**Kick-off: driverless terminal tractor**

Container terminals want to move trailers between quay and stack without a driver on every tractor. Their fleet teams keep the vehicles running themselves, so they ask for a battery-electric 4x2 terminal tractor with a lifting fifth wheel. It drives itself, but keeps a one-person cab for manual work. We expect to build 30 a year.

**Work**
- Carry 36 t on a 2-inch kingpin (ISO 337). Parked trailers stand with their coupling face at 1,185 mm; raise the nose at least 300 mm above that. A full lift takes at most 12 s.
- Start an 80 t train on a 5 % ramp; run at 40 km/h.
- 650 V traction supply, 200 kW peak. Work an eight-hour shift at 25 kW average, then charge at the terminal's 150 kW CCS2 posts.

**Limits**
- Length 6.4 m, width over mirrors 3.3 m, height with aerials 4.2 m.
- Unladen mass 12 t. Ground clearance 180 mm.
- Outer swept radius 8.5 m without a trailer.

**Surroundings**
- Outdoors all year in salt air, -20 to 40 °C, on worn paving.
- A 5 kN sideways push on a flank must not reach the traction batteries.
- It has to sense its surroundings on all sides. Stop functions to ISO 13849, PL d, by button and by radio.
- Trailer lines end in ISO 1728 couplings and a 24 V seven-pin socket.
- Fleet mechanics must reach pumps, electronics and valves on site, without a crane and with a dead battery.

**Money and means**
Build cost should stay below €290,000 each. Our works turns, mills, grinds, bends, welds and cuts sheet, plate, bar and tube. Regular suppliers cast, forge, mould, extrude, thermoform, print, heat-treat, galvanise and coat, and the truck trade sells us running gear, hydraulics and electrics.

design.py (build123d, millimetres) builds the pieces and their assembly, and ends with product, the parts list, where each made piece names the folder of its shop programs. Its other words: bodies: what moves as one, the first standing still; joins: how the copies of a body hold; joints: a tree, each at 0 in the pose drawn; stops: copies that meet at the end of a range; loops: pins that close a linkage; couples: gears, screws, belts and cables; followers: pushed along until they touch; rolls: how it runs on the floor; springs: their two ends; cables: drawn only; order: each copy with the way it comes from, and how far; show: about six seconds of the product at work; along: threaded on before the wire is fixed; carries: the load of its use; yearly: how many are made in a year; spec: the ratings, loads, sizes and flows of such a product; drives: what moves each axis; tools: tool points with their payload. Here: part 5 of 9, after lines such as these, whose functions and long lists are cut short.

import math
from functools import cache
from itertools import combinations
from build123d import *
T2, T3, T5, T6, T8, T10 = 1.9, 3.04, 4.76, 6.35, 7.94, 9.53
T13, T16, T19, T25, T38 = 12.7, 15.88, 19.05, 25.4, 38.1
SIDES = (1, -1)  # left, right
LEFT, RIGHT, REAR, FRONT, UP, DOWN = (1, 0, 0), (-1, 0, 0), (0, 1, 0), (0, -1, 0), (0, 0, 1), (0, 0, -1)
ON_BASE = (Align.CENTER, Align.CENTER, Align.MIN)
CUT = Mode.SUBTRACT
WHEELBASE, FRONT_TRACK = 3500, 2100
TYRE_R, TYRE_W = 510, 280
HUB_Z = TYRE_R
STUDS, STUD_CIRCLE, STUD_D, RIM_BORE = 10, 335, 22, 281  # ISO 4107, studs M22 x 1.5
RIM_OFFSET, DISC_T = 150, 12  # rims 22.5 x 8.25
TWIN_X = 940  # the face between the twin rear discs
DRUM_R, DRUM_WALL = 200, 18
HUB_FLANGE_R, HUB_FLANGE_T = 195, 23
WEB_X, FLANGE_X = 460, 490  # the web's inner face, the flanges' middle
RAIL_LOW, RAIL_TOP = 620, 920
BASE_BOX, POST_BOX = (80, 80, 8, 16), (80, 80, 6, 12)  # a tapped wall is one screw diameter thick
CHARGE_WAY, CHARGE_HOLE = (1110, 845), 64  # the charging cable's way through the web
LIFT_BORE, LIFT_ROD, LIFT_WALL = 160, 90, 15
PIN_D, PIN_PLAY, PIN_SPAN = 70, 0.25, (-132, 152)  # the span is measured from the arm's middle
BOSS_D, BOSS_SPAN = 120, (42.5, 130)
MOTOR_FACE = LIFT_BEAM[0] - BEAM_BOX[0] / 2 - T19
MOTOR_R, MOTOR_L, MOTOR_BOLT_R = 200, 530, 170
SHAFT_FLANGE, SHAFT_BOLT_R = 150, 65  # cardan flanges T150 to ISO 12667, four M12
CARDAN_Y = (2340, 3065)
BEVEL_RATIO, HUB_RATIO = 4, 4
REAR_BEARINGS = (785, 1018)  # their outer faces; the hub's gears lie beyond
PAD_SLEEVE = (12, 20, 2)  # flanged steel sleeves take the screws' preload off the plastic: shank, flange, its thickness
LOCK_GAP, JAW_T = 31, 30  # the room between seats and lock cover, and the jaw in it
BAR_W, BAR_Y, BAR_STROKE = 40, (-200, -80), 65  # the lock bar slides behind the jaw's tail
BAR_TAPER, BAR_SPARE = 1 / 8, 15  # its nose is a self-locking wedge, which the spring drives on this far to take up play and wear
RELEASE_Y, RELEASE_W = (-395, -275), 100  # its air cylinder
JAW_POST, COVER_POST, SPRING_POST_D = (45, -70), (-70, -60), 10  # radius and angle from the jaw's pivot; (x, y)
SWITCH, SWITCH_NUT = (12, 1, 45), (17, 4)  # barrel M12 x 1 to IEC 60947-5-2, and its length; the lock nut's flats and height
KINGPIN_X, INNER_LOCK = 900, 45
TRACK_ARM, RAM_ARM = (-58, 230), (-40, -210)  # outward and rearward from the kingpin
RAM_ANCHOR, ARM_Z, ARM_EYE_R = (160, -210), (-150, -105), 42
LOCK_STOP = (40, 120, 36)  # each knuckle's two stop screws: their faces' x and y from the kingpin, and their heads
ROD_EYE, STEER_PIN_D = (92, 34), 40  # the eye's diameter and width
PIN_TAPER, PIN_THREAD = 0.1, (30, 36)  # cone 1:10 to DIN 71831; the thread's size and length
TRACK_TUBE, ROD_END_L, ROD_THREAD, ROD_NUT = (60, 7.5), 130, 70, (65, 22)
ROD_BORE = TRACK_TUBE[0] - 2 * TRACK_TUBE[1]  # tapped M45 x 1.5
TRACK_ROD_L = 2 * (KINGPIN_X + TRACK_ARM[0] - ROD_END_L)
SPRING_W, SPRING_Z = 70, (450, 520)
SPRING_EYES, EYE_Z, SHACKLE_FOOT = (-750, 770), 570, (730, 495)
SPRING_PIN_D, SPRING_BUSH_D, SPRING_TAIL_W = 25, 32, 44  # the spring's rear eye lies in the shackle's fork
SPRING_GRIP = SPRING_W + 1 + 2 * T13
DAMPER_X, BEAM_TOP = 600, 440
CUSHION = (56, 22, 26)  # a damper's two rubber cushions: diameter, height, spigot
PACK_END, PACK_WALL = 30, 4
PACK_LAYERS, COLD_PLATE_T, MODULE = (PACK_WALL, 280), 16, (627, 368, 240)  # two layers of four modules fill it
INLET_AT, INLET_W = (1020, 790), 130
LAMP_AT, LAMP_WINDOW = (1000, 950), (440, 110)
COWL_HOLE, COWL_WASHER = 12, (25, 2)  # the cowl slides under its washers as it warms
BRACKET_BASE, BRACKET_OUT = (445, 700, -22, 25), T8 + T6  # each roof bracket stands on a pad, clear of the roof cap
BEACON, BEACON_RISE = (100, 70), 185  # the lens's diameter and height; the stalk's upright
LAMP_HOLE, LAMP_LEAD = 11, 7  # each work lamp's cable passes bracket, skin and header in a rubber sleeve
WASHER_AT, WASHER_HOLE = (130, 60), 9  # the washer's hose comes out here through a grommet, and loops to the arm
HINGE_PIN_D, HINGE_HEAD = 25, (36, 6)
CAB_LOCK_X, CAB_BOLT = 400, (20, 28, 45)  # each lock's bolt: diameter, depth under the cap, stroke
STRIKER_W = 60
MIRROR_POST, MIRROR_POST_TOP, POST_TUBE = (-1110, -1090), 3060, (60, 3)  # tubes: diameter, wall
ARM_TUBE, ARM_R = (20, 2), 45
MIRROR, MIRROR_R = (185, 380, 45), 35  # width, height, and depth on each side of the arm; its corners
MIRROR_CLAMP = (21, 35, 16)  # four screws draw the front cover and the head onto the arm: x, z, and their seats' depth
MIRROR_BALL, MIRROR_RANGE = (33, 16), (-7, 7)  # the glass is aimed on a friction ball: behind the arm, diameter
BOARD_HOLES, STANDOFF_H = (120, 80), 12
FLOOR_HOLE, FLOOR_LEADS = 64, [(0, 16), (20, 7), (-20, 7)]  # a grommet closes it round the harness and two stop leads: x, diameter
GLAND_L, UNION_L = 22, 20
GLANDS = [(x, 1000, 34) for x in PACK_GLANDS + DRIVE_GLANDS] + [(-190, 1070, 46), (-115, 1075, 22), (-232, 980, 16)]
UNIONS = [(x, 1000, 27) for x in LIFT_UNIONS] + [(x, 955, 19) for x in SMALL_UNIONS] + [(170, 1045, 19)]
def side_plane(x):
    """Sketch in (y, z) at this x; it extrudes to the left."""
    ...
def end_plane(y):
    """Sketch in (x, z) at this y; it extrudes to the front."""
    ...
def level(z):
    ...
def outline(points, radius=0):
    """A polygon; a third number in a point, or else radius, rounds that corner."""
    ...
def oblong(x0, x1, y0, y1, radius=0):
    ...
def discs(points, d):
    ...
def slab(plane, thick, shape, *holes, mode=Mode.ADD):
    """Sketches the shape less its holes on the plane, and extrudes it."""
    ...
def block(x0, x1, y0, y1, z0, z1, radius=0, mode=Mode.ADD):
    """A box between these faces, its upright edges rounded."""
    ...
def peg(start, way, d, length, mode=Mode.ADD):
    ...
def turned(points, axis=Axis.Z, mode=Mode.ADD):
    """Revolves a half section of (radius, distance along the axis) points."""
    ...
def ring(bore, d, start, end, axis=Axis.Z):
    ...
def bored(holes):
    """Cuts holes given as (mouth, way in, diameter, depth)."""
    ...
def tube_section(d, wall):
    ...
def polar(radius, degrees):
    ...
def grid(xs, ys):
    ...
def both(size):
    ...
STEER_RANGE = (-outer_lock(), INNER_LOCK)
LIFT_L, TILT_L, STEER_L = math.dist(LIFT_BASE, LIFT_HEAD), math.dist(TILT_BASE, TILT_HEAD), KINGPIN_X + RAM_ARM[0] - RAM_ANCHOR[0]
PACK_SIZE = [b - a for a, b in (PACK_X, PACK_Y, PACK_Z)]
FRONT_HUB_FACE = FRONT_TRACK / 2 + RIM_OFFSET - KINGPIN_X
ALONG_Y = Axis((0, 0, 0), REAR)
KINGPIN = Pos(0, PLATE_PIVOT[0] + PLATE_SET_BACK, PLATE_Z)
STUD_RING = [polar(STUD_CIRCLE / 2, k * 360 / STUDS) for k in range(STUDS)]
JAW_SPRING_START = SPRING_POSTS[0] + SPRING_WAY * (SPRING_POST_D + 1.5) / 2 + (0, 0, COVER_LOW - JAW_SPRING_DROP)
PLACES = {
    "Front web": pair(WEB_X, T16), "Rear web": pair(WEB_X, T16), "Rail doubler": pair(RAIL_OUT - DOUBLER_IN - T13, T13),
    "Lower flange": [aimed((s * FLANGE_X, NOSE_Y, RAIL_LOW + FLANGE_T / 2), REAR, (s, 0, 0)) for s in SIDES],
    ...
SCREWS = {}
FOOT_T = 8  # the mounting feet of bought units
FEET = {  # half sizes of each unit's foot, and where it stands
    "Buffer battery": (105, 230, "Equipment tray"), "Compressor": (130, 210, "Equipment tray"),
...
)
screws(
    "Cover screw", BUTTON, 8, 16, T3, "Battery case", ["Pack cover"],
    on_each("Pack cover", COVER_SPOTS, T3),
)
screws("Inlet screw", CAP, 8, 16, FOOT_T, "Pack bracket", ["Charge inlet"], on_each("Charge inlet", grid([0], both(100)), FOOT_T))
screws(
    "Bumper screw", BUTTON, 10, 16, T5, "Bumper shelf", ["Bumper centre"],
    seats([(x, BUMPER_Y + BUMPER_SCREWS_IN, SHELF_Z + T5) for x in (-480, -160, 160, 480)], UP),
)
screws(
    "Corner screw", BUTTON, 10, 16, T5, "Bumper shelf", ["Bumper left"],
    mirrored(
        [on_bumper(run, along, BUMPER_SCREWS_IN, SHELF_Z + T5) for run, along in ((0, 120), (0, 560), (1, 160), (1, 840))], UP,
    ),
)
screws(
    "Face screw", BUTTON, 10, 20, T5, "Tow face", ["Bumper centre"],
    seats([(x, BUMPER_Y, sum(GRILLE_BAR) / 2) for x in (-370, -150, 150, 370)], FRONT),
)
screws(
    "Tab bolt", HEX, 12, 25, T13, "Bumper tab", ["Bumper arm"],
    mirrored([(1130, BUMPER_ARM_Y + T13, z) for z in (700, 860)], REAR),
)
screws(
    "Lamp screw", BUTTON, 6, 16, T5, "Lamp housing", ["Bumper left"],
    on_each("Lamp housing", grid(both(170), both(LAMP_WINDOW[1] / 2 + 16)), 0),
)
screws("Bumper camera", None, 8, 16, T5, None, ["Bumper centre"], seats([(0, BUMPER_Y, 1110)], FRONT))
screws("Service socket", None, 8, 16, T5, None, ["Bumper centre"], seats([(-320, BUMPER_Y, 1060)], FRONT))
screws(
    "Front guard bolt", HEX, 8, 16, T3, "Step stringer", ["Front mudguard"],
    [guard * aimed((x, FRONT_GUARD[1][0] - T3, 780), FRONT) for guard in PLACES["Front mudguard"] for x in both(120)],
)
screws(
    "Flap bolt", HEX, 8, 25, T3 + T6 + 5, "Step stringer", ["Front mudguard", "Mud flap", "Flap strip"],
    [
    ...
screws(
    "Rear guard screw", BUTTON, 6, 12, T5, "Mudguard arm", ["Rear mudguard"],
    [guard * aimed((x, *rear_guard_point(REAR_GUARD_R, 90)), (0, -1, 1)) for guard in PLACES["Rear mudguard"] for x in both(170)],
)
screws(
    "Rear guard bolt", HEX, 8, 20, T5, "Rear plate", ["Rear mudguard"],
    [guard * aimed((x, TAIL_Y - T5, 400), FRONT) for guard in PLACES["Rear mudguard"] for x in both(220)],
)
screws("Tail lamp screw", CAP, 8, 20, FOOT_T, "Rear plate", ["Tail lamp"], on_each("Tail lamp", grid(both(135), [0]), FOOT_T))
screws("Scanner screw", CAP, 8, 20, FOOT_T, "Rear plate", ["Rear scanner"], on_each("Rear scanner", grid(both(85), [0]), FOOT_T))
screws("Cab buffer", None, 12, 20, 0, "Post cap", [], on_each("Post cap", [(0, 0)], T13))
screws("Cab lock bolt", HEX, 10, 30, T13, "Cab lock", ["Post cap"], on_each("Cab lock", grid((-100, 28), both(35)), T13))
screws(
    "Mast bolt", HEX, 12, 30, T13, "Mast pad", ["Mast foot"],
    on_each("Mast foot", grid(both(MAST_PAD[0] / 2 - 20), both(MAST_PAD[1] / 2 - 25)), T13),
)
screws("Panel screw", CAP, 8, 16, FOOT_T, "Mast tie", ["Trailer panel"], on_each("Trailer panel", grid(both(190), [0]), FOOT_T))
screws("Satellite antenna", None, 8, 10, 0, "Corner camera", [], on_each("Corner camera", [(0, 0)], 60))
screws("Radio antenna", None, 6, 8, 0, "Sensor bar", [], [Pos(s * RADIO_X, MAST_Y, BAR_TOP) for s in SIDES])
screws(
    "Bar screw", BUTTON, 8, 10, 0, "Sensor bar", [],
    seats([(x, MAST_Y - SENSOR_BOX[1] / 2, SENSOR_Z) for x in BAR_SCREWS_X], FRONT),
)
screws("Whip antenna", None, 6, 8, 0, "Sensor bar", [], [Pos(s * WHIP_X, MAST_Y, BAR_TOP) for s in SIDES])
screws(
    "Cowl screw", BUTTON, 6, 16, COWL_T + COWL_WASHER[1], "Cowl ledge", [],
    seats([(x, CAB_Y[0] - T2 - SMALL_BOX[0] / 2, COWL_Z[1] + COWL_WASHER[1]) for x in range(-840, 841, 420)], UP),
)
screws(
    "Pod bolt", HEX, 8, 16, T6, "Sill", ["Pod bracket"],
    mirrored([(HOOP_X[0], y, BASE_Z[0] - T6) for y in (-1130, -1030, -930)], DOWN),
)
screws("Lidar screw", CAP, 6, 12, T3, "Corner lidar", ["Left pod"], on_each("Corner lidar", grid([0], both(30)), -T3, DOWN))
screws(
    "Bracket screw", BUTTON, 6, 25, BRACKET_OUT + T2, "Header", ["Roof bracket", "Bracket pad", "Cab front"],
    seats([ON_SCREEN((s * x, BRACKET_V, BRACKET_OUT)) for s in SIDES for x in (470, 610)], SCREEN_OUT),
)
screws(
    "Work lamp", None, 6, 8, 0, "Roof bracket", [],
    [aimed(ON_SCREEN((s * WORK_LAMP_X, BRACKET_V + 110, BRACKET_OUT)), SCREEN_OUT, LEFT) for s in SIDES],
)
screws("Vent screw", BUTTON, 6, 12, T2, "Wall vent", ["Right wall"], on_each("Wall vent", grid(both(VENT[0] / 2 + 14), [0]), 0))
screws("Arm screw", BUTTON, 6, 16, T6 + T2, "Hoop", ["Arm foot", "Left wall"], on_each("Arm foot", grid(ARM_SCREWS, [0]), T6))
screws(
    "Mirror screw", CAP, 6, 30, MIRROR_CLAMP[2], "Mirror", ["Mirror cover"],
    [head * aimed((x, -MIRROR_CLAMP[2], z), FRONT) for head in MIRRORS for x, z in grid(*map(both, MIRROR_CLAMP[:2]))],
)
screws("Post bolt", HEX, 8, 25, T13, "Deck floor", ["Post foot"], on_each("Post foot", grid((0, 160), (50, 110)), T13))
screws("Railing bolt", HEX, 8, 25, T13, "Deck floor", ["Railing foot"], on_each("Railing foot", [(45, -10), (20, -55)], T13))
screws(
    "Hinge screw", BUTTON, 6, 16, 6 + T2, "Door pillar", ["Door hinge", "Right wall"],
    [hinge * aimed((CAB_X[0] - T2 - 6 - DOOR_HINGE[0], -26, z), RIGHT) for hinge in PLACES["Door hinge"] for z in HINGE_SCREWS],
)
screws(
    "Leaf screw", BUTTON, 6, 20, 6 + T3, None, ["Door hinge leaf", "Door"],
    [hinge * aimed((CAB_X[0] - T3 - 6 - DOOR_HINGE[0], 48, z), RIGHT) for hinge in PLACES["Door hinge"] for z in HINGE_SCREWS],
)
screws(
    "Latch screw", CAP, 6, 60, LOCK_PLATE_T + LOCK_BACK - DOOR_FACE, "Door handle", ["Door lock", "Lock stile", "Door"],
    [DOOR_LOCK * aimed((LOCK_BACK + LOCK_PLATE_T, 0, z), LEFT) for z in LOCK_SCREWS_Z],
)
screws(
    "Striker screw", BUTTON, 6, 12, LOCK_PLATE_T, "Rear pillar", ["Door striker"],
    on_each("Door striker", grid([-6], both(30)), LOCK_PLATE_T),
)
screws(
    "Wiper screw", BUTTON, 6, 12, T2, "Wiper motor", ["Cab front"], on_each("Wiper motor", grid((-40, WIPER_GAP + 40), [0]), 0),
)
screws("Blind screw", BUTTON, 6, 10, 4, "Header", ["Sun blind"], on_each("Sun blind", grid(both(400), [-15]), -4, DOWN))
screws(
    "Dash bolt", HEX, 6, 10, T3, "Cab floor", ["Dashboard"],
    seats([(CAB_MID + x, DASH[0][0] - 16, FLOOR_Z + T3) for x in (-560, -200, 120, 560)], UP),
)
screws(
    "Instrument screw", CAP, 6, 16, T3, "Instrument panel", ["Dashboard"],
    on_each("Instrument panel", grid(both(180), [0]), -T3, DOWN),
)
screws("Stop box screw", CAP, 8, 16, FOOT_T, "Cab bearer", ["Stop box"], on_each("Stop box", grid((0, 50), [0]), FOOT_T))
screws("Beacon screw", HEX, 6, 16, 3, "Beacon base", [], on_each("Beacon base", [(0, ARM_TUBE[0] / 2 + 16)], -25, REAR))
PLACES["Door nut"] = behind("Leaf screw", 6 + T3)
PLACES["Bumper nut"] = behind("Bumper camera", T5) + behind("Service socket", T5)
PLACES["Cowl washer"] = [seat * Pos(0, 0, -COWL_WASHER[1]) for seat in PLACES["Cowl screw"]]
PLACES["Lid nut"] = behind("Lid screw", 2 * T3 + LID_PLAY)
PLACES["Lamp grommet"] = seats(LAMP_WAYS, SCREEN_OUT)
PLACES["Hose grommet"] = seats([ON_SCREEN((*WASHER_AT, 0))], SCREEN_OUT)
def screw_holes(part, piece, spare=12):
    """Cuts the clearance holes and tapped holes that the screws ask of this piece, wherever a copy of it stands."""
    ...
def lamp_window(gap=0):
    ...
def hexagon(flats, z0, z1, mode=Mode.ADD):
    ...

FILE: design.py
def make_spring_post(name):
    neck, r = (KINGPIN.inverse() * PLACES[name][0]).position.Z - JAW_SPRING_START.Z, SPRING_POST_D / 2
    with BuildPart() as part:  # the spring's hook lies in its neck
        turned([(0, 0), (r, 0), (r, neck - 2), (3, neck - 2), (3, neck + 2), (r, neck + 2), (r, neck + 9), (0, neck + 9)])
        hexagon(4, neck + 5, neck + 9, mode=CUT)
        stud(name)
    return part.part


def make_wheel_nut():
    with BuildPart() as part:
        turned([(0, 0), (23, 0), (23, 6), (18, 9), (0, 9)])
        hexagon(32, 9, 27)
        Cylinder(STUD_D / 2, 60, mode=CUT)
    return part.part


EXTERNAL_CIRCLIP_T = 1.2  # ring thickness
EXTERNAL_CIRCLIP_LUG = 4.4  # height of the lugs, across the ring
EXTERNAL_CIRCLIP_B = 3  # ring's width opposite the gap
EXTERNAL_CIRCLIP_HOLE = 2  # plier holes
EXTERNAL_CIRCLIP_WIDE = 4  # width of a lug, along the ring
EXTERNAL_CIRCLIP_GROOVE = 23.9  # groove diameter
EXTERNAL_CIRCLIP_GAP = 4.2  # gap between the lugs, fitted


def make_external_circlip_ring():
    inner = EXTERNAL_CIRCLIP_GROOVE / 2  # it sits on the groove's floor
    across = EXTERNAL_CIRCLIP_GAP / 2 + EXTERNAL_CIRCLIP_WIDE / 2  # from the middle to a plier hole
    with BuildPart() as ring:
        with BuildSketch() as flat:
            with Locations((0, 0.2 * EXTERNAL_CIRCLIP_B)):
                Circle(inner + 0.8 * EXTERNAL_CIRCLIP_B)  # off centre: the ring thins towards its lugs
            with Locations((-across, -0.6 * inner), (across, -0.6 * inner)):
                Rectangle(EXTERNAL_CIRCLIP_WIDE, inner + EXTERNAL_CIRCLIP_LUG, align=(Align.CENTER, Align.MAX))
            Circle(inner + EXTERNAL_CIRCLIP_LUG, mode=Mode.INTERSECT)
            Circle(inner, mode=Mode.SUBTRACT)
            Rectangle(EXTERNAL_CIRCLIP_GAP, inner + 2 * EXTERNAL_CIRCLIP_LUG, align=(Align.CENTER, Align.MAX), mode=Mode.SUBTRACT)
            fillet(flat.vertices(), 0.15 * EXTERNAL_CIRCLIP_B)
            down = math.sqrt((inner + EXTERNAL_CIRCLIP_LUG - EXTERNAL_CIRCLIP_HOLE) ** 2 - across**2)
            with Locations((-across, -down), (across, -down)):
                Circle(EXTERNAL_CIRCLIP_HOLE / 2, mode=Mode.SUBTRACT)  # for the pliers
        extrude(amount=EXTERNAL_CIRCLIP_T)
    return ring.part


def make_standoff():
    with BuildPart() as part:
        hexagon(5.5, 0, STANDOFF_H)
        stud("Standoff")
        bored([((0, 0, STANDOFF_H), DOWN, 3, 7)])
    return part.part


def make_grommet():
    with BuildPart() as part:  # its membrane closes on the cable and is left out
        turned([(11, -T3 - 3), (15, -T3 - 3), (16.8, -T3), (15, -T3), (15, 0), (19, 0), (19, 3), (11, 3)])
    return part.part


def make_edge_grommet():
    with BuildPart() as part:
        r = CHARGE_HOLE / 2
        turned([(r - 4, -T16), (r, -T16), (r, 0), (r + 4, 0), (r + 4, 3), (r - 4, 3)])
    return part.part


def sleeve_grommet(hole, lead, length):
    r, bore = hole / 2, lead / 2
    turned([(bore, -length), (r, -length), (r, 0), (r + 2, 0), (r + 2, 2), (bore, 2)])


def make_lamp_grommet():
    with BuildPart() as part:
        sleeve_grommet(LAMP_HOLE, LAMP_LEAD, BRACKET_OUT + T2 + POST_BOX[0] + 2)
    return part.part


def make_hose_grommet():
    with BuildPart() as part:
        sleeve_grommet(WASHER_HOLE, WASHER_HOLE - 4, T2 + 3)
    return part.part


def make_floor_grommet():
    r = FLOOR_HOLE / 2
    with BuildPart() as part:  # slit to each hole for leads with their plugs on; the slits are left out
        turned([(0, -T6 - 4), (r, -T6 - 4), (r + 2.5, -T6), (r, -T6), (r, 0), (r + 5, 0), (r + 5, 3), (0, 3)])
        bored([((x, 0, 3), DOWN, d, T6 + 7) for x, d in FLOOR_LEADS])
    return part.part


def make_sleeve(bore, d, length):
    with BuildPart() as part:
        ring(bore, d, -length / 2, length / 2)
    return part.part


def make_pad_sleeve():
    shank, flange, thick = PAD_SLEEVE
    with BuildPart() as part:
        ring(8.4, shank, -T13, 0)
        ring(8.4, flange, 0, thick)
    return part.part


def make_cowl_washer():
    with BuildPart() as part:
        ring(6.4, COWL_WASHER[0], 0, COWL_WASHER[1])
    return part.part


STEER_PIN_R, ARM_T = STEER_PIN_D / 2 - 0.03, ARM_Z[1] - ARM_Z[0]


def taper_seat(x, y):
    """The cone for a steering pin, through an arm from below."""
    cone = [(0, 0), (STEER_PIN_R, 0), (STEER_PIN_R - ARM_T * PIN_TAPER / 2, ARM_T), (0, ARM_T)]
    turned(cone, Axis((x, y, ARM_Z[0]), UP), CUT)


def make_steering_pin():
    (d, length), cone, neck = PIN_THREAD, ARM_T - 2, ROD_EYE[1] + 2
    with BuildPart() as part:  # the joint's ball is drawn as a cylinder with a head
        turned([
            (0, -ARM_T - length), (d / 2, -ARM_T - length), (d / 2, -cone), (STEER_PIN_R - cone * PIN_TAPER / 2, -cone),
            (STEER_PIN_R, 0), (STEER_PIN_R, neck), (28, neck), (28, neck + 10, 4), (0, neck + 10),
        ])
    return part.part


def make_spring_eye_bolt():
    r = SPRING_PIN_D / 2 - 0.03
    with BuildPart() as part:  # its nut bottoms on the plain shank; the grease nipple is in its head
        hexagon(36, 0, 12)
        turned([
            (0, -SPRING_GRIP - 32), (10, -SPRING_GRIP - 32), (10, -SPRING_GRIP), (r, -SPRING_GRIP), (r, 12), (3, 12), (3, 22, 2),
            (0, 22),
        ])
    return part.part


def make_post_plug():
    with BuildPart() as part:
        turned([
            (0, -18), (POST_TUBE[0] / 2 - POST_TUBE[1], -18), (POST_TUBE[0] / 2 - POST_TUBE[1], 0), (POST_TUBE[0] / 2, 0),
            (POST_TUBE[0] / 2, 6, 4), (0, 6),
        ])
    return part.part


def stud(name):
    peg((0, 0, 0), DOWN, SCREWS[name]["d"], SCREWS[name]["length"])


def foot(part, name):
    x, y, _ = FEET[name]
    block(-x, x, -y, y + FOOT_TAIL.get(name, 0), 0, FOOT_T, 10)
    screw_holes(part, name)


def case(x0, x1, y0, y1, z0, z1, radius):
    """A housing with every edge rounded."""
    box = Solid.make_box(x1 - x0, y1 - y0, z1 - z0, Plane((x0, y0, z0)))
    add(box.fillet(radius, box.edges()))


# ================================================================ wheels, hubs and axles, as their makers sell them
@cache
def make_tyre():
    w, bead = TYRE_W / 2, 286
    grooves = [
        p for z in (-72, -24, 24, 72) for p in ((TYRE_R, z - 6), (TYRE_R - 13, z - 4), (TYRE_R - 13, z + 4), (TYRE_R, z + 6))
    ]
    wall = [(bead, 80), (bead, 105), (299, 105), (330, w - 10, 40), (410, w + 2, 250), (TYRE_R, w - 16, 28)]
    inside = [(335, w - 34, 30), (410, w - 20, 200), (TYRE_R - 32, w - 36, 25)]
    down = lambda points: [(p[0], -p[1], *p[2:]) for p in points]
    with BuildPart() as part:
        turned(down(wall) + grooves + wall[::-1] + inside + down(inside)[::-1])
    return part.part


@cache
def make_rim():
    outer = RIM_OFFSET + DISC_T
    with BuildPart() as part:
        turned([
            (298, -105), (286, -105), (286, -72), (260, -50), (260, 10), (286, 40), (286, 105), (298, 105), (298, 114),
            (278, 114), (278, 44), (252, 13), (252, -53), (278, -76), (278, -114), (298, -114),
        ])
        turned([
            (RIM_BORE / 2, RIM_OFFSET), (208, RIM_OFFSET, 20), (240, 128, 40), (270, 62), (279, 62), (279, 72), (249, 137, 40),
            (212, outer, 25), (RIM_BORE / 2, outer),
        ])
        bored([((*p, outer), DOWN, STUD_D + 4, DISC_T) for p in STUD_RING])
        bored([((*polar(238, a), outer), DOWN, 44, 75) for a in range(18, 360, 36)])  # hand holes
    return part.part


def wheel_studs(z, length):
    add([Solid.make_cylinder(STUD_D / 2, length, Plane((*p, z))) for p in STUD_RING])


def make_drum(hub_r, depth):
    with BuildPart() as part:
        turned([
            (hub_r, 0), (DRUM_R + DRUM_WALL, 0, 15), (DRUM_R + DRUM_WALL, -depth), (DRUM_R, -depth), (DRUM_R, -15), (hub_r, -15),
        ])
    return part.part


def make_shoes(width):
    with BuildPart() as part:  # two lined shoes on the back plate
        slab(Plane.XY, width, tube_section(2 * DRUM_R - 1.5, 28), [oblong(-DRUM_R, DRUM_R, -25, 25)])
        ring(2 * DRUM_R - 80, 2 * DRUM_R - 20, 0, 6)
    return part.part


def make_cone(bore, d, width):
    with BuildPart() as part:  # inner ring with its rollers
        turned([(bore / 2, 0), (d / 2 - 6.3, 0), (d / 2 - 14.3, width), (bore / 2, width)])
    return part.part


def make_cup(bore, d, width):
    with BuildPart() as part:
        turned([(d / 2 - 6.2, 0), (d / 2, 0), (d / 2, width), (d / 2 - 14.2, width)])
    return part.part


FRONT_BEARING, REAR_BEARING = (80, 140, 28), (120, 215, 61.5)  # 30216 and 32224
HUB_GEARS = REAR_BEARINGS[1] + 30


def make_axle_housing():
    half = [
        (208, 0), (208, 85, 60), (90, 270, 120), (90, 690), (DRUM_R - 5, 690), (DRUM_R - 5, 702), (70, 702), (70, 785), (60, 785),
        (60, HUB_GEARS), (32, HUB_GEARS), (32, 720), (25, 720), (25, 680), (58, 660), (58, 260), (180, 80), (180, 0),
    ]
    with BuildPart() as part:
        turned(half[1:-1] + [(p[0], -p[1], *p[2:]) for p in half[-2:0:-1]], Axis.X)
        turned([(50, -405), (75, -405), (105, -230), (130, -230), (130, -205), (110, -205), (110, -152), (50, -175)], ALONG_Y)
        peg((0, -100, 0), FRONT, 100, 320, mode=CUT)
        for s in SIDES:
            block(s * FLANGE_X - 50, s * FLANGE_X + 50, -200, 200, RAIL_LOW - HUB_Z - 30, RAIL_LOW - HUB_Z, 15)  # saddles
            block(s * FLANGE_X - 50, s * FLANGE_X + 50, -70, 70, 62, RAIL_LOW - HUB_Z - 30)
        screw_holes(part, "Axle housing")
    return part.part


def make_pinion():
    flange = CARDAN_Y[1] - WHEELBASE
    with BuildPart() as part:  # its teeth are left out
        turned(
            [
                (0, flange), (SHAFT_FLANGE / 2, flange), (SHAFT_FLANGE / 2, flange + 20), (49.9, flange + 20), (49.9, -185),
                (41.5, -185), (41.5, -170), (26.5, -110), (0, -110),
            ],
            ALONG_Y,
        )
        screw_holes(part, "Pinion")
    return part.part


def make_crown_wheel():
    with BuildPart() as part:  # with the differential's case
        turned([
            (25, -95), (80, -95), (95, -72), (170, -72), (170, -170 / BEVEL_RATIO), (110, -110 / BEVEL_RATIO),
            (95, -110 / BEVEL_RATIO), (95, 50), (60, 95), (25, 95), (25, 70), (70, 40), (70, -40), (25, -70),
        ])
    return part.part


def make_half_shaft():
    with BuildPart() as part:  # ends in the hub's sun wheel
        sun = [(24.9, 0.3), (36.3, 0.3), (36.3, 77), (15, 77), (15, 83.7), (0, 83.7)]
        turned([(0, 45), (24.9, 45), *[(r, HUB_GEARS + z) for r, z in sun]])
    return part.part


def make_ring_gear():
    with BuildPart() as part:  # its carrier clamps the wheel bearings
        section = [(60, -30), (78, -30), (78, -16), (124, -16), (124, 80), (108, 80), (108, 0), (60, 0)]
        turned([(r, HUB_GEARS + z) for r, z in section])
    return part.part


def make_planet():
    with BuildPart() as part:
        ring(36, 71, 0, 70)
    return part.part


def make_rear_hub():
    face, bore, (inner, outer), wide = TWIN_X - DISC_T, REAR_BEARING[1] / 2, REAR_BEARINGS, REAR_BEARING[2]
    with BuildPart() as part:  # with the planets' carrier and its cover
        turned([
            (bore, 762), (130, 762), (130, face - HUB_FLANGE_T), (HUB_FLANGE_R, face - HUB_FLANGE_T), (HUB_FLANGE_R, face),
            (RIM_BORE / 2 - 0.1, face), (RIM_BORE / 2 - 0.1, 960), (136, 965), (136, HUB_GEARS + 102, 12),
            (60, HUB_GEARS + 122, 30), (0, HUB_GEARS + 122), (0, HUB_GEARS + 84), (126, HUB_GEARS + 84), (126, outer + 7),
            (bore, outer + 7), (bore, outer - wide), (bore - 10, outer - wide), (bore - 10, inner + wide), (bore, inner + wide),
        ])
        wheel_studs(face, 2 * DISC_T + 34)
        add([Solid.make_cylinder(18, 78, Plane((*polar(72, a), HUB_GEARS + 7))) for a in (0, 120, 240)])
    return part.part


def make_hub_seal():
    with BuildPart() as part:
        ring(140.2, REAR_BEARING[1], 762, 778)
    return part.part


def make_spring_brake():
    with BuildPart() as part:
        turned([(0, 0), (20, 0), (20, 40), (60, 50), (60, 75), (66, 75), (66, 85), (60, 85), (60, 135, 15), (0, 135)])
    return part.part


def make_axle_beam():
    top, pad = BEAM_TOP - HUB_Z, SPRING_Z[0] - HUB_Z
    half = [(650, top, 60), (800, 45, 40), (KINGPIN_X, 45), (KINGPIN_X, -45), (830, -45, 30), (680, top - 100, 120)]
    with BuildPart() as part:
        slab(end_plane(40), 80, outline(half + [(-p[0], *p[1:]) for p in half[::-1]]))
        for y in (40, -12):
            slab(end_plane(y), 28, oblong(-400, 400, top - 80, top - 20, 25), mode=CUT)  # the forging's I section
        for s in SIDES:
            peg((s * KINGPIN_X, 0, -48), UP, 110, 108)
            block(s * FLANGE_X - 75, s * FLANGE_X + 75, -100, 100, pad - 25, pad, 20)
            for way, angle in zip((-1, 1), STEER_RANGE):  # the knuckle's stop screws meet these lugs at full lock
                x, y, _ = LOCK_STOP
                face = [Vector(u, way * v).rotate(Axis.Z, angle) for u, v in ((x, y - 20), (x, y + 20), (x - 50, y + 20))]
                corners = [(p.X, p.Y) for p in face] + [(-120, way * 30), (-40, way * 30)]
                slab(level(-20), 40, outline([(s * (KINGPIN_X + u), v) for u, v in corners]))
        (x, y), r = RAM_ANCHOR, ARM_EYE_R
        slab(level(ARM_Z[0]), ARM_T, outline([(x - 70, -10), (x - r, y - r, r - 6), (x + r, y - r, r - 6), (x + 70, -10)]))
        bored([((s * KINGPIN_X, 0, 70), DOWN, 50, 130) for s in SIDES])
        taper_seat(*RAM_ANCHOR)
        screw_holes(part, "Axle beam", spare=5)
    return part.part

@cache
def make_left_knuckle():
    with BuildPart() as part:
        turned(  # back plate, spindle and its nut
            [
                (0, 62), (DRUM_R - 10, 62), (DRUM_R - 10, 85), (50, 85), (50, 150), (40, 150), (40, 312), (52, 312), (52, 328),
                (0, 328),
            ],
            Axis.X,
        )
        for z0, z1 in ((62, 130), (ARM_Z[0], -62)):
            slab(level(z0), z1 - z0, outline([(-55, -55, 54), (70, -55), (70, 55), (-55, 55, 54)]))
        for x, y in (TRACK_ARM, RAM_ARM):
            way, r = math.copysign(1, y), ARM_EYE_R
            arm = [(-55, way * 30), (x - r, y + way * r, r - 8), (x + r, y + way * r, r - 8), (55, way * 30)]
            slab(level(ARM_Z[0]), ARM_T, outline(arm))
            taper_seat(x, y)
            peg((LOCK_STOP[0], way * LOCK_STOP[1], 0), LEFT, LOCK_STOP[2], 30)
        peg((70, -125, 135), RIGHT, 110, 140)  # brake chamber
        bored([((0, 0, 130), DOWN, 58, 265)])
    return part.part


def make_right_knuckle():
    with BuildPart() as part:
        add(make_left_knuckle())
        mirror(about=Plane.YZ, mode=Mode.REPLACE)
    return part.part


def make_kingpin():
    with BuildPart() as part:
        peg((0, 0, -130), UP, 50, 258)
    return part.part


def make_kingpin_bush():
    with BuildPart() as part:
        ring(50.1, 58, 0, 66)
    return part.part


def make_thrust_bearing():
    with BuildPart() as part:
        ring(50, 100, -61.9, -48)
    return part.part


def make_angle_sensor():
    with BuildPart() as part:
        turned([(0, 130), (45, 130), (45, 138), (32, 138), (32, 165, 6), (0, 165)])
    return part.part


def make_front_hub():
    face = FRONT_HUB_FACE
    with BuildPart() as part:
        turned([  # with its seal and cap
            (50.2, 125), (92, 125), (100, face - HUB_FLANGE_T - 15), (100, face - HUB_FLANGE_T),
            (HUB_FLANGE_R, face - HUB_FLANGE_T), (HUB_FLANGE_R, face), (RIM_BORE / 2 - 0.1, face),
            (RIM_BORE / 2 - 0.1, face + 16), (85, face + 18, 8), (75, face + 68, 18), (0, face + 72), (0, 335), (70, 335),
            (70, 284), (60, 284), (60, 178), (70, 178), (70, 142), (50.2, 142),
        ])
        wheel_studs(face, DISC_T + 34)
    return part.part


def make_leaf_spring():
    (front, _), (z0, z1) = SPRING_EYES, SPRING_Z
    with BuildPart() as part:
        with BuildSketch(side_plane(-SPRING_W / 2)):
            add(
                outline([
                    (front + 10, EYE_Z - 30), (-130, z0, 900), (130, z0, 900), (SHACKLE_FOOT[0], SHACKLE_FOOT[1] - 30),
                    (SHACKLE_FOOT[0], SHACKLE_FOOT[1] - 5), (130, z1), (-130, z1), (front + 10, EYE_Z - 5),
                ])
            )
            add(discs([(front, EYE_Z), SHACKLE_FOOT], 62))
            add(discs([(front, EYE_Z), SHACKLE_FOOT], SPRING_BUSH_D), mode=CUT)
        extrude(amount=SPRING_W)
        for s in SIDES:
            block(s * SPRING_TAIL_W / 2, s * SPRING_W, SHACKLE_FOOT[0] - 45, SHACKLE_FOOT[0] + 45, z0, EYE_Z, mode=CUT)
    return part.part


def make_shackle():
    eyes = [(SPRING_EYES[1], EYE_Z), SHACKLE_FOOT]
    with BuildPart() as part:
        with BuildSketch(side_plane(-SPRING_W / 2)):
            add(discs(eyes, 56))
            add(outline([(y + s * 20, z - s * 10) for s in SIDES for y, z in eyes[::s]]))
            add(discs(eyes[:1], SPRING_BUSH_D) + discs(eyes[1:], SPRING_PIN_D), mode=CUT)
        extrude(amount=SPRING_W)
        slab(side_plane(-SPRING_TAIL_W / 2 - 0.5), SPRING_TAIL_W + 1, discs(eyes[1:], 68), mode=CUT)
    return part.part


def make_shackle_pin():
    with BuildPart() as part:
        peg((0, 0, -SPRING_W / 2), UP, SPRING_PIN_D, SPRING_W)
    return part.part


DAMPER_STUD = (RAIL_TOP - BEAM_TOP - CUSHION[1], RAIL_TOP - BEAM_TOP + T13 + CUSHION[1] + 24)


def make_damper():
    top, tip = DAMPER_STUD
    with BuildPart() as part:
        turned([
            (0, 0), (22, 0), (22, 10), (14, 10), (14, 65), (29, 75), (29, 230), (36, 230), (36, top - 30), (26, top - 20),
            (26, top), (8, top), (8, tip), (0, tip),
        ])
        peg((0, -22, 36), REAR, 48, 44)  # rubber-bushed eye
        stud("Damper")
    return part.part


def make_damper_cushion():
    d, high, spigot = CUSHION
    with BuildPart() as part:
        turned([(8, -6), (spigot / 2, -6), (spigot / 2, 0), (d / 2, 0, 6), (d / 2, high, 6), (8, high)])
    return part.part


def eye(z, d, width, bore):
    """An eye across X, at this height."""
    ring(bore, d, -width / 2, width / 2, Axis((0, 0, z), LEFT))


def make_rod_end():
    shank = ROD_BORE / 2
    with BuildPart() as part:
        eye(0, *ROD_EYE, STEER_PIN_D)
        turned([(0, 35), (17, 35), (17, 72), (shank, 85), (shank, ROD_END_L + ROD_THREAD), (0, ROD_END_L + ROD_THREAD)])
    return part.part


def make_track_rod():
    with BuildPart() as part:  # turning it between its two ends sets the toe
        slab(Plane.XY, TRACK_ROD_L, tube_section(*TRACK_TUBE))
    return part.part


def make_rod_nut():
    with BuildPart() as part:
        hexagon(ROD_NUT[0], 0, ROD_NUT[1])
        Cylinder(ROD_BORE / 2, 60, mode=CUT)
    return part.part


RAMS = {  # length between pins; bore, wall, rod; eye's diameter, width, bore; base to barrel, barrel to head
    "Lift": (LIFT_L, LIFT_BORE, LIFT_WALL, LIFT_ROD, (140, 2 * BOSS_SPAN[0] - 1, PIN_D), 100, 80),
    "Steering": (STEER_L, 80, 7.5, 45, (*ROD_EYE, STEER_PIN_D), 70, 190),
    "Tilt": (TILT_L, 63, 6, 35, (56, 25, HINGE_PIN_D), 50, 62),
}


def make_barrel(name):
    length, bore, wall, rod, (d, width, pin), start, end = RAMS[name]
    r, top = bore / 2 + wall, length - end
    with BuildPart() as part:
        eye(0, d, width, pin)
        block(-width / 2, width / 2, -0.4 * d, 0.4 * d, pin / 2 + 5, start)
        turned([
            (0, start), (r, start, wall), (r, top, wall / 2), (rod / 2 + 0.1, top), (rod / 2 + 0.1, top - 0.3 * bore),
            (bore / 2, top - 0.3 * bore), (bore / 2, start + 2 * wall), (0, start + 2 * wall),
        ])
        # ports and load-holding valve
        block(-0.25 * bore, 0.25 * bore, -r - 0.25 * bore, -bore / 2 - wall / 2, start + 60, start + 60 + 0.6 * bore)
    return part.part


def make_rod(name, piston_at=2):
    length, bore, wall, rod, (d, width, pin), start, _ = RAMS[name]
    low, neck = start + 2 * wall + piston_at, length - d / 2 - 8 - 20 * (name != "Lift")
    with BuildPart() as part:
        turned([
            (0, low), (bore / 2 - 0.1, low), (bore / 2 - 0.1, low + 0.35 * bore), (rod / 2, low + 0.35 * bore), (rod / 2, neck),
            (width / 2 - 1, neck), (width / 2 - 1, length - pin / 2 - 5), (0, length - pin / 2 - 5),
        ])
        eye(length, d, width, pin)
    return part.part


def make_release_barrel():
    with BuildPart() as part:
        block(*both(-RELEASE_W / 2), *RELEASE_Y, 0, LOCK_GAP, 6)
        block(-28, 28, RELEASE_Y[0] + 8, RELEASE_Y[1] - 10, 3, LOCK_GAP - 3, mode=CUT)
        peg((0, RELEASE_Y[1], LOCK_GAP / 2), FRONT, 16.1, 12, mode=CUT)
        screw_holes(part, "Release barrel")
    return part.part


def make_release_rod():
    piston = RELEASE_Y[1] - 10 - BAR_SPARE
    with BuildPart() as part:
        block(-27.9, 27.9, piston - 20, piston, 3.1, LOCK_GAP - 3.1)
        turned(
            [(0, piston), (8, piston), (8, BAR_Y[0]), (6, BAR_Y[0]), (6, BAR_Y[0] + 20), (0, BAR_Y[0] + 20)],
            Axis((0, 0, LOCK_GAP / 2), REAR),
        )
    return part.part


def make_plate_switch():
    with BuildPart() as part:  # threaded all along, so that it can be set
        Cylinder(SWITCH[0] / 2, SWITCH[2], align=ON_BASE)
    return part.part


def make_switch_nut():
    with BuildPart() as part:
        hexagon(SWITCH_NUT[0], 0, SWITCH_NUT[1])
        Cylinder(SWITCH[0] / 2, 60, mode=CUT)
    return part.part


CAB_BOLT_SPAN = (-75, 35)


def make_cab_lock():
    (d, drop, stroke), (tail, tip) = CAB_BOLT, CAB_BOLT_SPAN
    with BuildPart() as part:  # a spring shoots the bolt, the tilt circuit's oil draws it
        block(tail - stroke - 15, tip + 11, -50, 50, -2 * drop, 0, 8)
        block(-9, 9, *both(-STRIKER_W / 2 - 5), -2 * drop, 0, mode=CUT)
        peg((tail - stroke, 0, -drop), LEFT, d + 0.1, tip - tail + stroke, mode=CUT)
        screw_holes(part, "Cab lock", spare=3)
    return part.part


def make_cab_bolt():
    (d, drop, _), (tail, tip) = CAB_BOLT, CAB_BOLT_SPAN
    with BuildPart() as part:
        turned([(0, tail), (d / 2, tail), (d / 2, tip - 6), (d / 2 - 3, tip), (0, tip)], Axis((0, 0, -drop), LEFT))
    return part.part


def make_small_sensor(name, d, length):
    with BuildPart() as part:
        turned([(0, 0), (d / 2, 0), (d / 2, length, d / 8), (0, length)])
        stud(name)
    return part.part


# ================================================================ traction, energy, oil and air
def make_motor_housing():
    with BuildPart() as part:  # with its water jacket and terminal box
        turned([
            (65, 0), (MOTOR_R, 0), (MOTOR_R, -35), (MOTOR_R - 8, -40), (MOTOR_R - 8, 45 - MOTOR_L), (MOTOR_R, 40 - MOTOR_L),
            (MOTOR_R, -MOTOR_L, 15), (65, -MOTOR_L), (65, 35 - MOTOR_L), (172, 35 - MOTOR_L), (172, -35), (65, -35),
        ])
        block(175, MOTOR_R + 80, -100, 100, -480, -290)
        screw_holes(part, "Motor housing", spare=4)
    return part.part


def make_motor_stator():
    with BuildPart() as part:  # laminations and end windings
        turned([
            (126, -120), (132, -120), (132, -65, 12), (165, -65, 12), (165, -120), (172, -120), (172, -410), (165, -410),
            (165, -465, 12), (132, -465, 12), (132, -410), (126, -410),
        ])
    return part.part


def make_motor_rotor():
    flange = CARDAN_Y[0] - MOTOR_FACE
    with BuildPart() as part:
        turned([
            (0, -MOTOR_L - 25), (15, -MOTOR_L - 25), (15, -MOTOR_L), (37.4, -MOTOR_L), (37.4, 34 - MOTOR_L), (45, 34 - MOTOR_L),
            (45, -410), (124.5, -410), (124.5, -120), (45, -120), (45, -34), (37.4, -34), (37.4, flange - 20),
            (SHAFT_FLANGE / 2, flange - 20), (SHAFT_FLANGE / 2, flange), (0, flange),
        ])
        screw_holes(part, "Motor rotor")
    return part.part


def make_motor_bearing():
    with BuildPart() as part:  # 2215
        ring(75, 130, 0, 31)
    return part.part


def make_resolver():
    with BuildPart() as part:
        turned([
            (0, -MOTOR_L - 35), (80, -MOTOR_L - 35, 10), (80, -MOTOR_L), (16, -MOTOR_L), (16, -MOTOR_L - 27), (0, -MOTOR_L - 27),
        ])
    return part.part


def make_cardan_shaft():
    length = CARDAN_Y[1] - CARDAN_Y[0]
    with BuildPart() as part:
        turned([
            (0, 0), (SHAFT_FLANGE / 2, 0), (SHAFT_FLANGE / 2, 15), (48, 15), (48, 170), (55, 180), (55, 420), (42, 430),
            (42, length - 180), (48, length - 170), (48, length - 15), (SHAFT_FLANGE / 2, length - 15),
            (SHAFT_FLANGE / 2, length), (0, length),
        ])
        for z in (100, length - 100):  # the crosses' bearing cups
            peg((-66, 0, z), LEFT, 52, 132)
            peg((0, -66, z), REAR, 52, 132)
        screw_holes(part, "Cardan shaft")
    return part.part


def make_battery_case():
    x, y, h = PACK_SIZE[0] / 2, PACK_SIZE[1] / 2, PACK_SIZE[2]
    with BuildPart() as part:
        block(-x, x, -y, y, 0, h)
        block(PACK_WALL - x, x - PACK_WALL, PACK_END - y, y - PACK_END, PACK_WALL, h - PACK_WALL, mode=CUT)
        for z, top in zip(PACK_LAYERS, (PACK_LAYERS[1], 550)):  # ledges hold each layer down, and carry the upper one
            low = z + COLD_PLATE_T + MODULE[2]
            slab(level(low), top - low, oblong(-x, x, -y, y), [oblong(*both(15 - MODULE[0] / 2), PACK_END - y, y - PACK_END)])
        peg((-x, 0, 570), LEFT, 20, PACK_WALL, mode=CUT)  # pressure relief
        screw_holes(part, "Battery case", spare=2)
    return part.part


def make_cold_plate():
    with BuildPart() as part:
        block(*both(PACK_WALL - PACK_SIZE[0] / 2), *both(PACK_END - PACK_SIZE[1] / 2), 0, COLD_PLATE_T)
    return part.part


def make_cell_module():
    with BuildPart() as part:
        block(*both(-MODULE[0] / 2), *both(-MODULE[1] / 2), 0, MODULE[2])
        slab(level(MODULE[2]), 8, [oblong(-290, 290, y - 15, y + 15) for y in (-130, -40, 40, 130)])  # bus bars
    return part.part


def make_battery_controller():
    with BuildPart() as part:  # contactors, fuse and cell monitor
        block(*both(PACK_WALL - PACK_SIZE[0] / 2), -200, 200, 550, PACK_SIZE[2] - PACK_WALL)
    return part.part


def make_charge_inlet():
    with BuildPart() as part:  # CCS2 behind its flap
        block(*both(-INLET_W / 2), -115, 115, 0, FOOT_T, 12)
        case(-62, 62, -85, 85, 1, 70, 14)
        screw_holes(part, "Charge inlet")
    return part.part


def make_radiator():
    with BuildPart() as part:
        block(-420, 420, -250, 250, 0, 70, 10)
        for x in both(205):
            ring(370, 390, 70, 130, Axis((x, 0, 0), UP))
            peg((x, 0, 70), UP, 130, 60)
            slab(level(110), 8, [Pos(x, 0) * Rot(0, 0, a) * oblong(50, 180, -25, 25, 10) for a in range(0, 360, 72)])
        screw_holes(part, "Radiator", spare=3)
    return part.part


def make_air_tank():
    with BuildPart() as part:
        turned([(0, -370), (95, -370, 70), (95, 370, 70), (0, 370)], Axis((0, 0, -130), LEFT))
        for x in both(250):
            block(x - 20, x + 20, -122, 122, -FOOT_T, 0)
            block(x - 20, x + 20, -45, 45, -60, -FOOT_T)
        screw_holes(part, "Air tank")
    return part.part


def make_boxed(name, height, ribs=0):
    """A sealed unit on its foot, with cooling ribs on top."""
    x, y, _ = FEET[name]
    with BuildPart() as part:
        foot(part, name)
        block(-x, x, 28 - y, y - 28, FOOT_T, height - 10 * bool(ribs), 10)
        if ribs:
            slab(
                level(height - 10), 10,
                [oblong(u - 3, u + 3, 45 - y, y - 45) for k in range(ribs) for u in [(k + 0.5) * 2 * (x - 12) / ribs - x + 12]],
            )
    return part.part


def sockets(name, ports, length):
    """Glands or unions on a unit's rear face."""
    at, rear = PLACES[name][0].position, FEET[name][1] - 28
    add([Solid.make_cylinder(d / 2, length, Plane((x - at.X, rear, z - at.Z), z_dir=REAR)) for x, z, d in ports])


def make_power_box():
    with BuildPart() as part:
        add(make_boxed("Power box", 180))
        sockets("Power box", GLANDS, GLAND_L)
    return part.part


def make_buffer_battery():
    with BuildPart() as part:
        foot(part, "Buffer battery")
        block(-105, 105, -202, 202, FOOT_T, 205, 10)
        add([Solid.make_cylinder(9, 20, Plane((x, 165, 205))) for x in both(65)])
    return part.part


def make_compressor():
    with BuildPart() as part:
        foot(part, "Compressor")
        block(-110, 30, -150, 150, FOOT_T, 60)
        turned([(0, -180), (85, -180, 20), (85, 40), (70, 40), (70, 180, 15), (0, 180)], Axis((-40, 0, 120), REAR))
        turned([(0, FOOT_T), (40, FOOT_T), (40, 110), (48, 110), (48, 260, 20), (0, 260)], Axis((80, 110, 0), UP))  # air dryer
    return part.part


def make_hydraulic_pack():
    with BuildPart() as part:
        foot(part, "Hydraulic pack")
        case(-140, 140, -290, -10, 1, 300, 20)  # tank
        peg((0, -150, 300), UP, 70, 25)  # filter
        block(-70, 70, 60, 250, FOOT_T, 60)
        turned([(0, -15), (60, -15), (60, 50), (110, 50), (110, 285, 20), (0, 285)], Axis((0, 0, 150), REAR))
    return part.part


def make_valve_block():
    with BuildPart() as part:
        foot(part, "Valve block")
        block(-80, 80, -82, 82, FOOT_T, 135)
        # lift, steering and tilt solenoids
        add([Solid.make_cylinder(20, 75, Plane((x, y, 135))) for x, y in grid(both(50), (-52, 0, 52))])
        peg((0, 50, 135), UP, 44, 100)  # hand pump; its lever goes in from the walkway
        ring(20, 28, 30, 150, Axis((0, 0, 240), REAR))
        sockets("Valve block", UNIONS, UNION_L)
    return part.part


def make_racked(name, height):
    x, y = RACKED[name]
    with BuildPart() as part:
        block(-x, x, -y, y, 0, 5)
        block(-x, x, 16 - y, y - 16, 5, height, 4)
        screw_holes(part, name)
    return part.part


# ================================================================ lamps, sensors, glazing, cab fittings
def make_lamp_housing():
    x, y = LAMP_WINDOW[0] / 2, LAMP_WINDOW[1] / 2
    with BuildPart() as part:
        block(-190, 190, -y - 28, y + 28, -T5 - 14, -T5, 15)
        slab(level(-T5 - 10), 10, lamp_window(1))
        block(-60, 170, -45, 45, -90, -T5 - 14, 15)
        screw_holes(part, "Lamp housing", spare=4)
    return part.part


def make_lens(x0, x1):
    with BuildPart() as part:
        block(x0, x1, -32, 32, -T5, 6, 10)
    return part.part


def make_tail_lamp():
    with BuildPart() as part:
        block(-150, 150, -55, 55, 0, FOOT_T, 15)
        case(-120, 120, -50, 50, 1, 45, 12)
        screw_holes(part, "Tail lamp")
    return part.part


def make_rear_scanner():
    with BuildPart() as part:
        block(-100, 100, -55, 55, 0, FOOT_T, 10)
        block(-65, 65, -50, 50, FOOT_T, 50, 8)
        peg((0, -50, 55), REAR, 100, 100)
        screw_holes(part, "Rear scanner")
    return part.part


def make_trailer_panel():
    with BuildPart() as part:  # six equal ports, for air couplings to ISO 1728 and a seven-pin socket
        block(-210, 210, -30, 30, 0, FOOT_T, 8)
        add([Solid.make_cylinder(22, 55, Plane((x, 0, FOOT_T))) for x in range(-125, 126, 50)])
        screw_holes(part, "Trailer panel")
    return part.part


def make_corner_lidar():
    with BuildPart() as part:
        turned([(0, 0), (52, 0), (52, 25), (49, 28), (49, 100), (52, 103), (52, 128, 8), (0, 128)])
        screw_holes(part, "Corner lidar", spare=3)
    return part.part


def make_corner_camera():
    with BuildPart() as part:
        block(-50, 50, -45, 45, 0, 60, 15)
        peg((0, -40, 30), FRONT, 36, 18)
        x, y, seat = SENSOR_FEET["Corner camera"]
        bored([((*p, seat), UP, 11, 60) for p in grid(both(x), both(y))])
        screw_holes(part, "Corner camera", spare=3)
    return part.part


def make_satellite_antenna():
    with BuildPart() as part:
        turned([(0, 0), (15, 0), (15, 30), (48, 35), (48, 100, 30), (0, 100)])
        stud("Satellite antenna")
    return part.part


def make_radio_antenna():
    with BuildPart() as part:
        turned([(0, 0), (45, 0), (45, 12), (12, 85, 10), (0, 85)])
        stud("Radio antenna")
    return part.part


def make_whip_antenna():
    with BuildPart() as part:
        turned([(0, 0), (26, 0), (26, 8), (8, 20), (8, 45), (3, 55), (3, 220, 2), (0, 220)])
        stud("Whip antenna")
    return part.part


def sensor_foot(part, name):
    x, y, thick = SENSOR_FEET[name]
    block(-x - 10, x + 10, -y - 14, y + 14, 0, thick, 8)
    screw_holes(part, name)


def make_top_camera():
    with BuildPart() as part:
        turned([(0, 0), (32, 0), (32, 10), (15, 16), (15, 62), (0, 62)])
        case(-42, 42, -45, 45, 60, 120, 10)
        peg((0, -40, 90), FRONT, 38, 20)
        sensor_foot(part, "Top camera")
    return part.part


def make_bar_lidar():
    with BuildPart() as part:
        turned([(0, 0), (32, 0), (32, 10), (14, 16), (14, 75), (62, 80), (62, 105), (40, 135, 25), (0, 135)])
        sensor_foot(part, "Bar lidar")
    return part.part


def make_eared(name):
    (w, d, h), _ = EARED[name]
    with BuildPart() as part:
        block(-w / 2, w / 2, -d / 2, d / 2, 0, h, 8)
        block(-w / 2 - 20, w / 2 + 20, -12, 12, 0, FOOT_T, 6)
        screw_holes(part, name)
    return part.part


def make_work_lamp():
    with BuildPart() as part:
        turned([(0, 0), (18, 0), (18, 14), (46, 35, 10), (46, 70), (38, 70), (36, 65), (0, 68)])
        stud("Work lamp")
    return part.part


def make_beacon_base():
    bore, r = ARM_TUBE[0] / 2, BEACON[0] / 2
    with BuildPart() as part:  # sits on the end of its stalk
        turned([(bore, -45), (22, -45), (26, 5), (r, 30), (r, 50), (0, 50), (0, 0), (bore, 0)])
        screw_holes(part, "Beacon base", spare=1)
    return part.part


def make_beacon_lens():
    with BuildPart() as part:
        turned([(0, 50), (BEACON[0] / 2, 50), (BEACON[0] / 2 - 4, 50 + BEACON[1], 28), (0, 50 + BEACON[1])])
    return part.part


def mirror_face(inset):
    return oblong(*both(inset - MIRROR[0] / 2), *both(inset - MIRROR[1] / 2), MIRROR_R - inset)


def mirror_ball(mode=Mode.ADD):
    add(Pos(0, MIRROR_BALL[0], 0) * Solid.make_sphere(MIRROR_BALL[1] / 2), mode=mode)


def make_mirror():
    (_, h, depth), (x, z, _), floor = MIRROR, MIRROR_CLAMP, 15
    with BuildPart() as part:
        slab(end_plane(depth), depth, mirror_face(0))
        slab(end_plane(depth), depth - floor, mirror_face(5), mode=CUT)
        slab(end_plane(floor + 7), 7, oblong(*both(-x - 10), *both(-z - 10), 8))  # holds the inserts and the ball
        peg((0, floor, 0), REAR, 10, MIRROR_BALL[0] - floor)
        mirror_ball()
        peg((0, 0, -h), UP, ARM_TUBE[0], 2 * h, mode=CUT)
        screw_holes(part, "Mirror", spare=3)
    return part.part


def make_mirror_cover():
    (w, h, depth), (x, z, seat) = MIRROR, MIRROR_CLAMP
    with BuildPart() as part:  # stands 1 mm clear of the head, so that it squeezes the arm
        case(-w / 2, w / 2, -depth, depth, -h / 2, h / 2, MIRROR_R)
        block(-w, w, -1, depth, -h, h, mode=CUT)
        peg((0, 0, -h), UP, ARM_TUBE[0], 2 * h, mode=CUT)
        bored([((u, -seat, v), FRONT, 11, depth) for u, v in grid(both(x), both(z))])
        screw_holes(part, "Mirror cover")
    return part.part
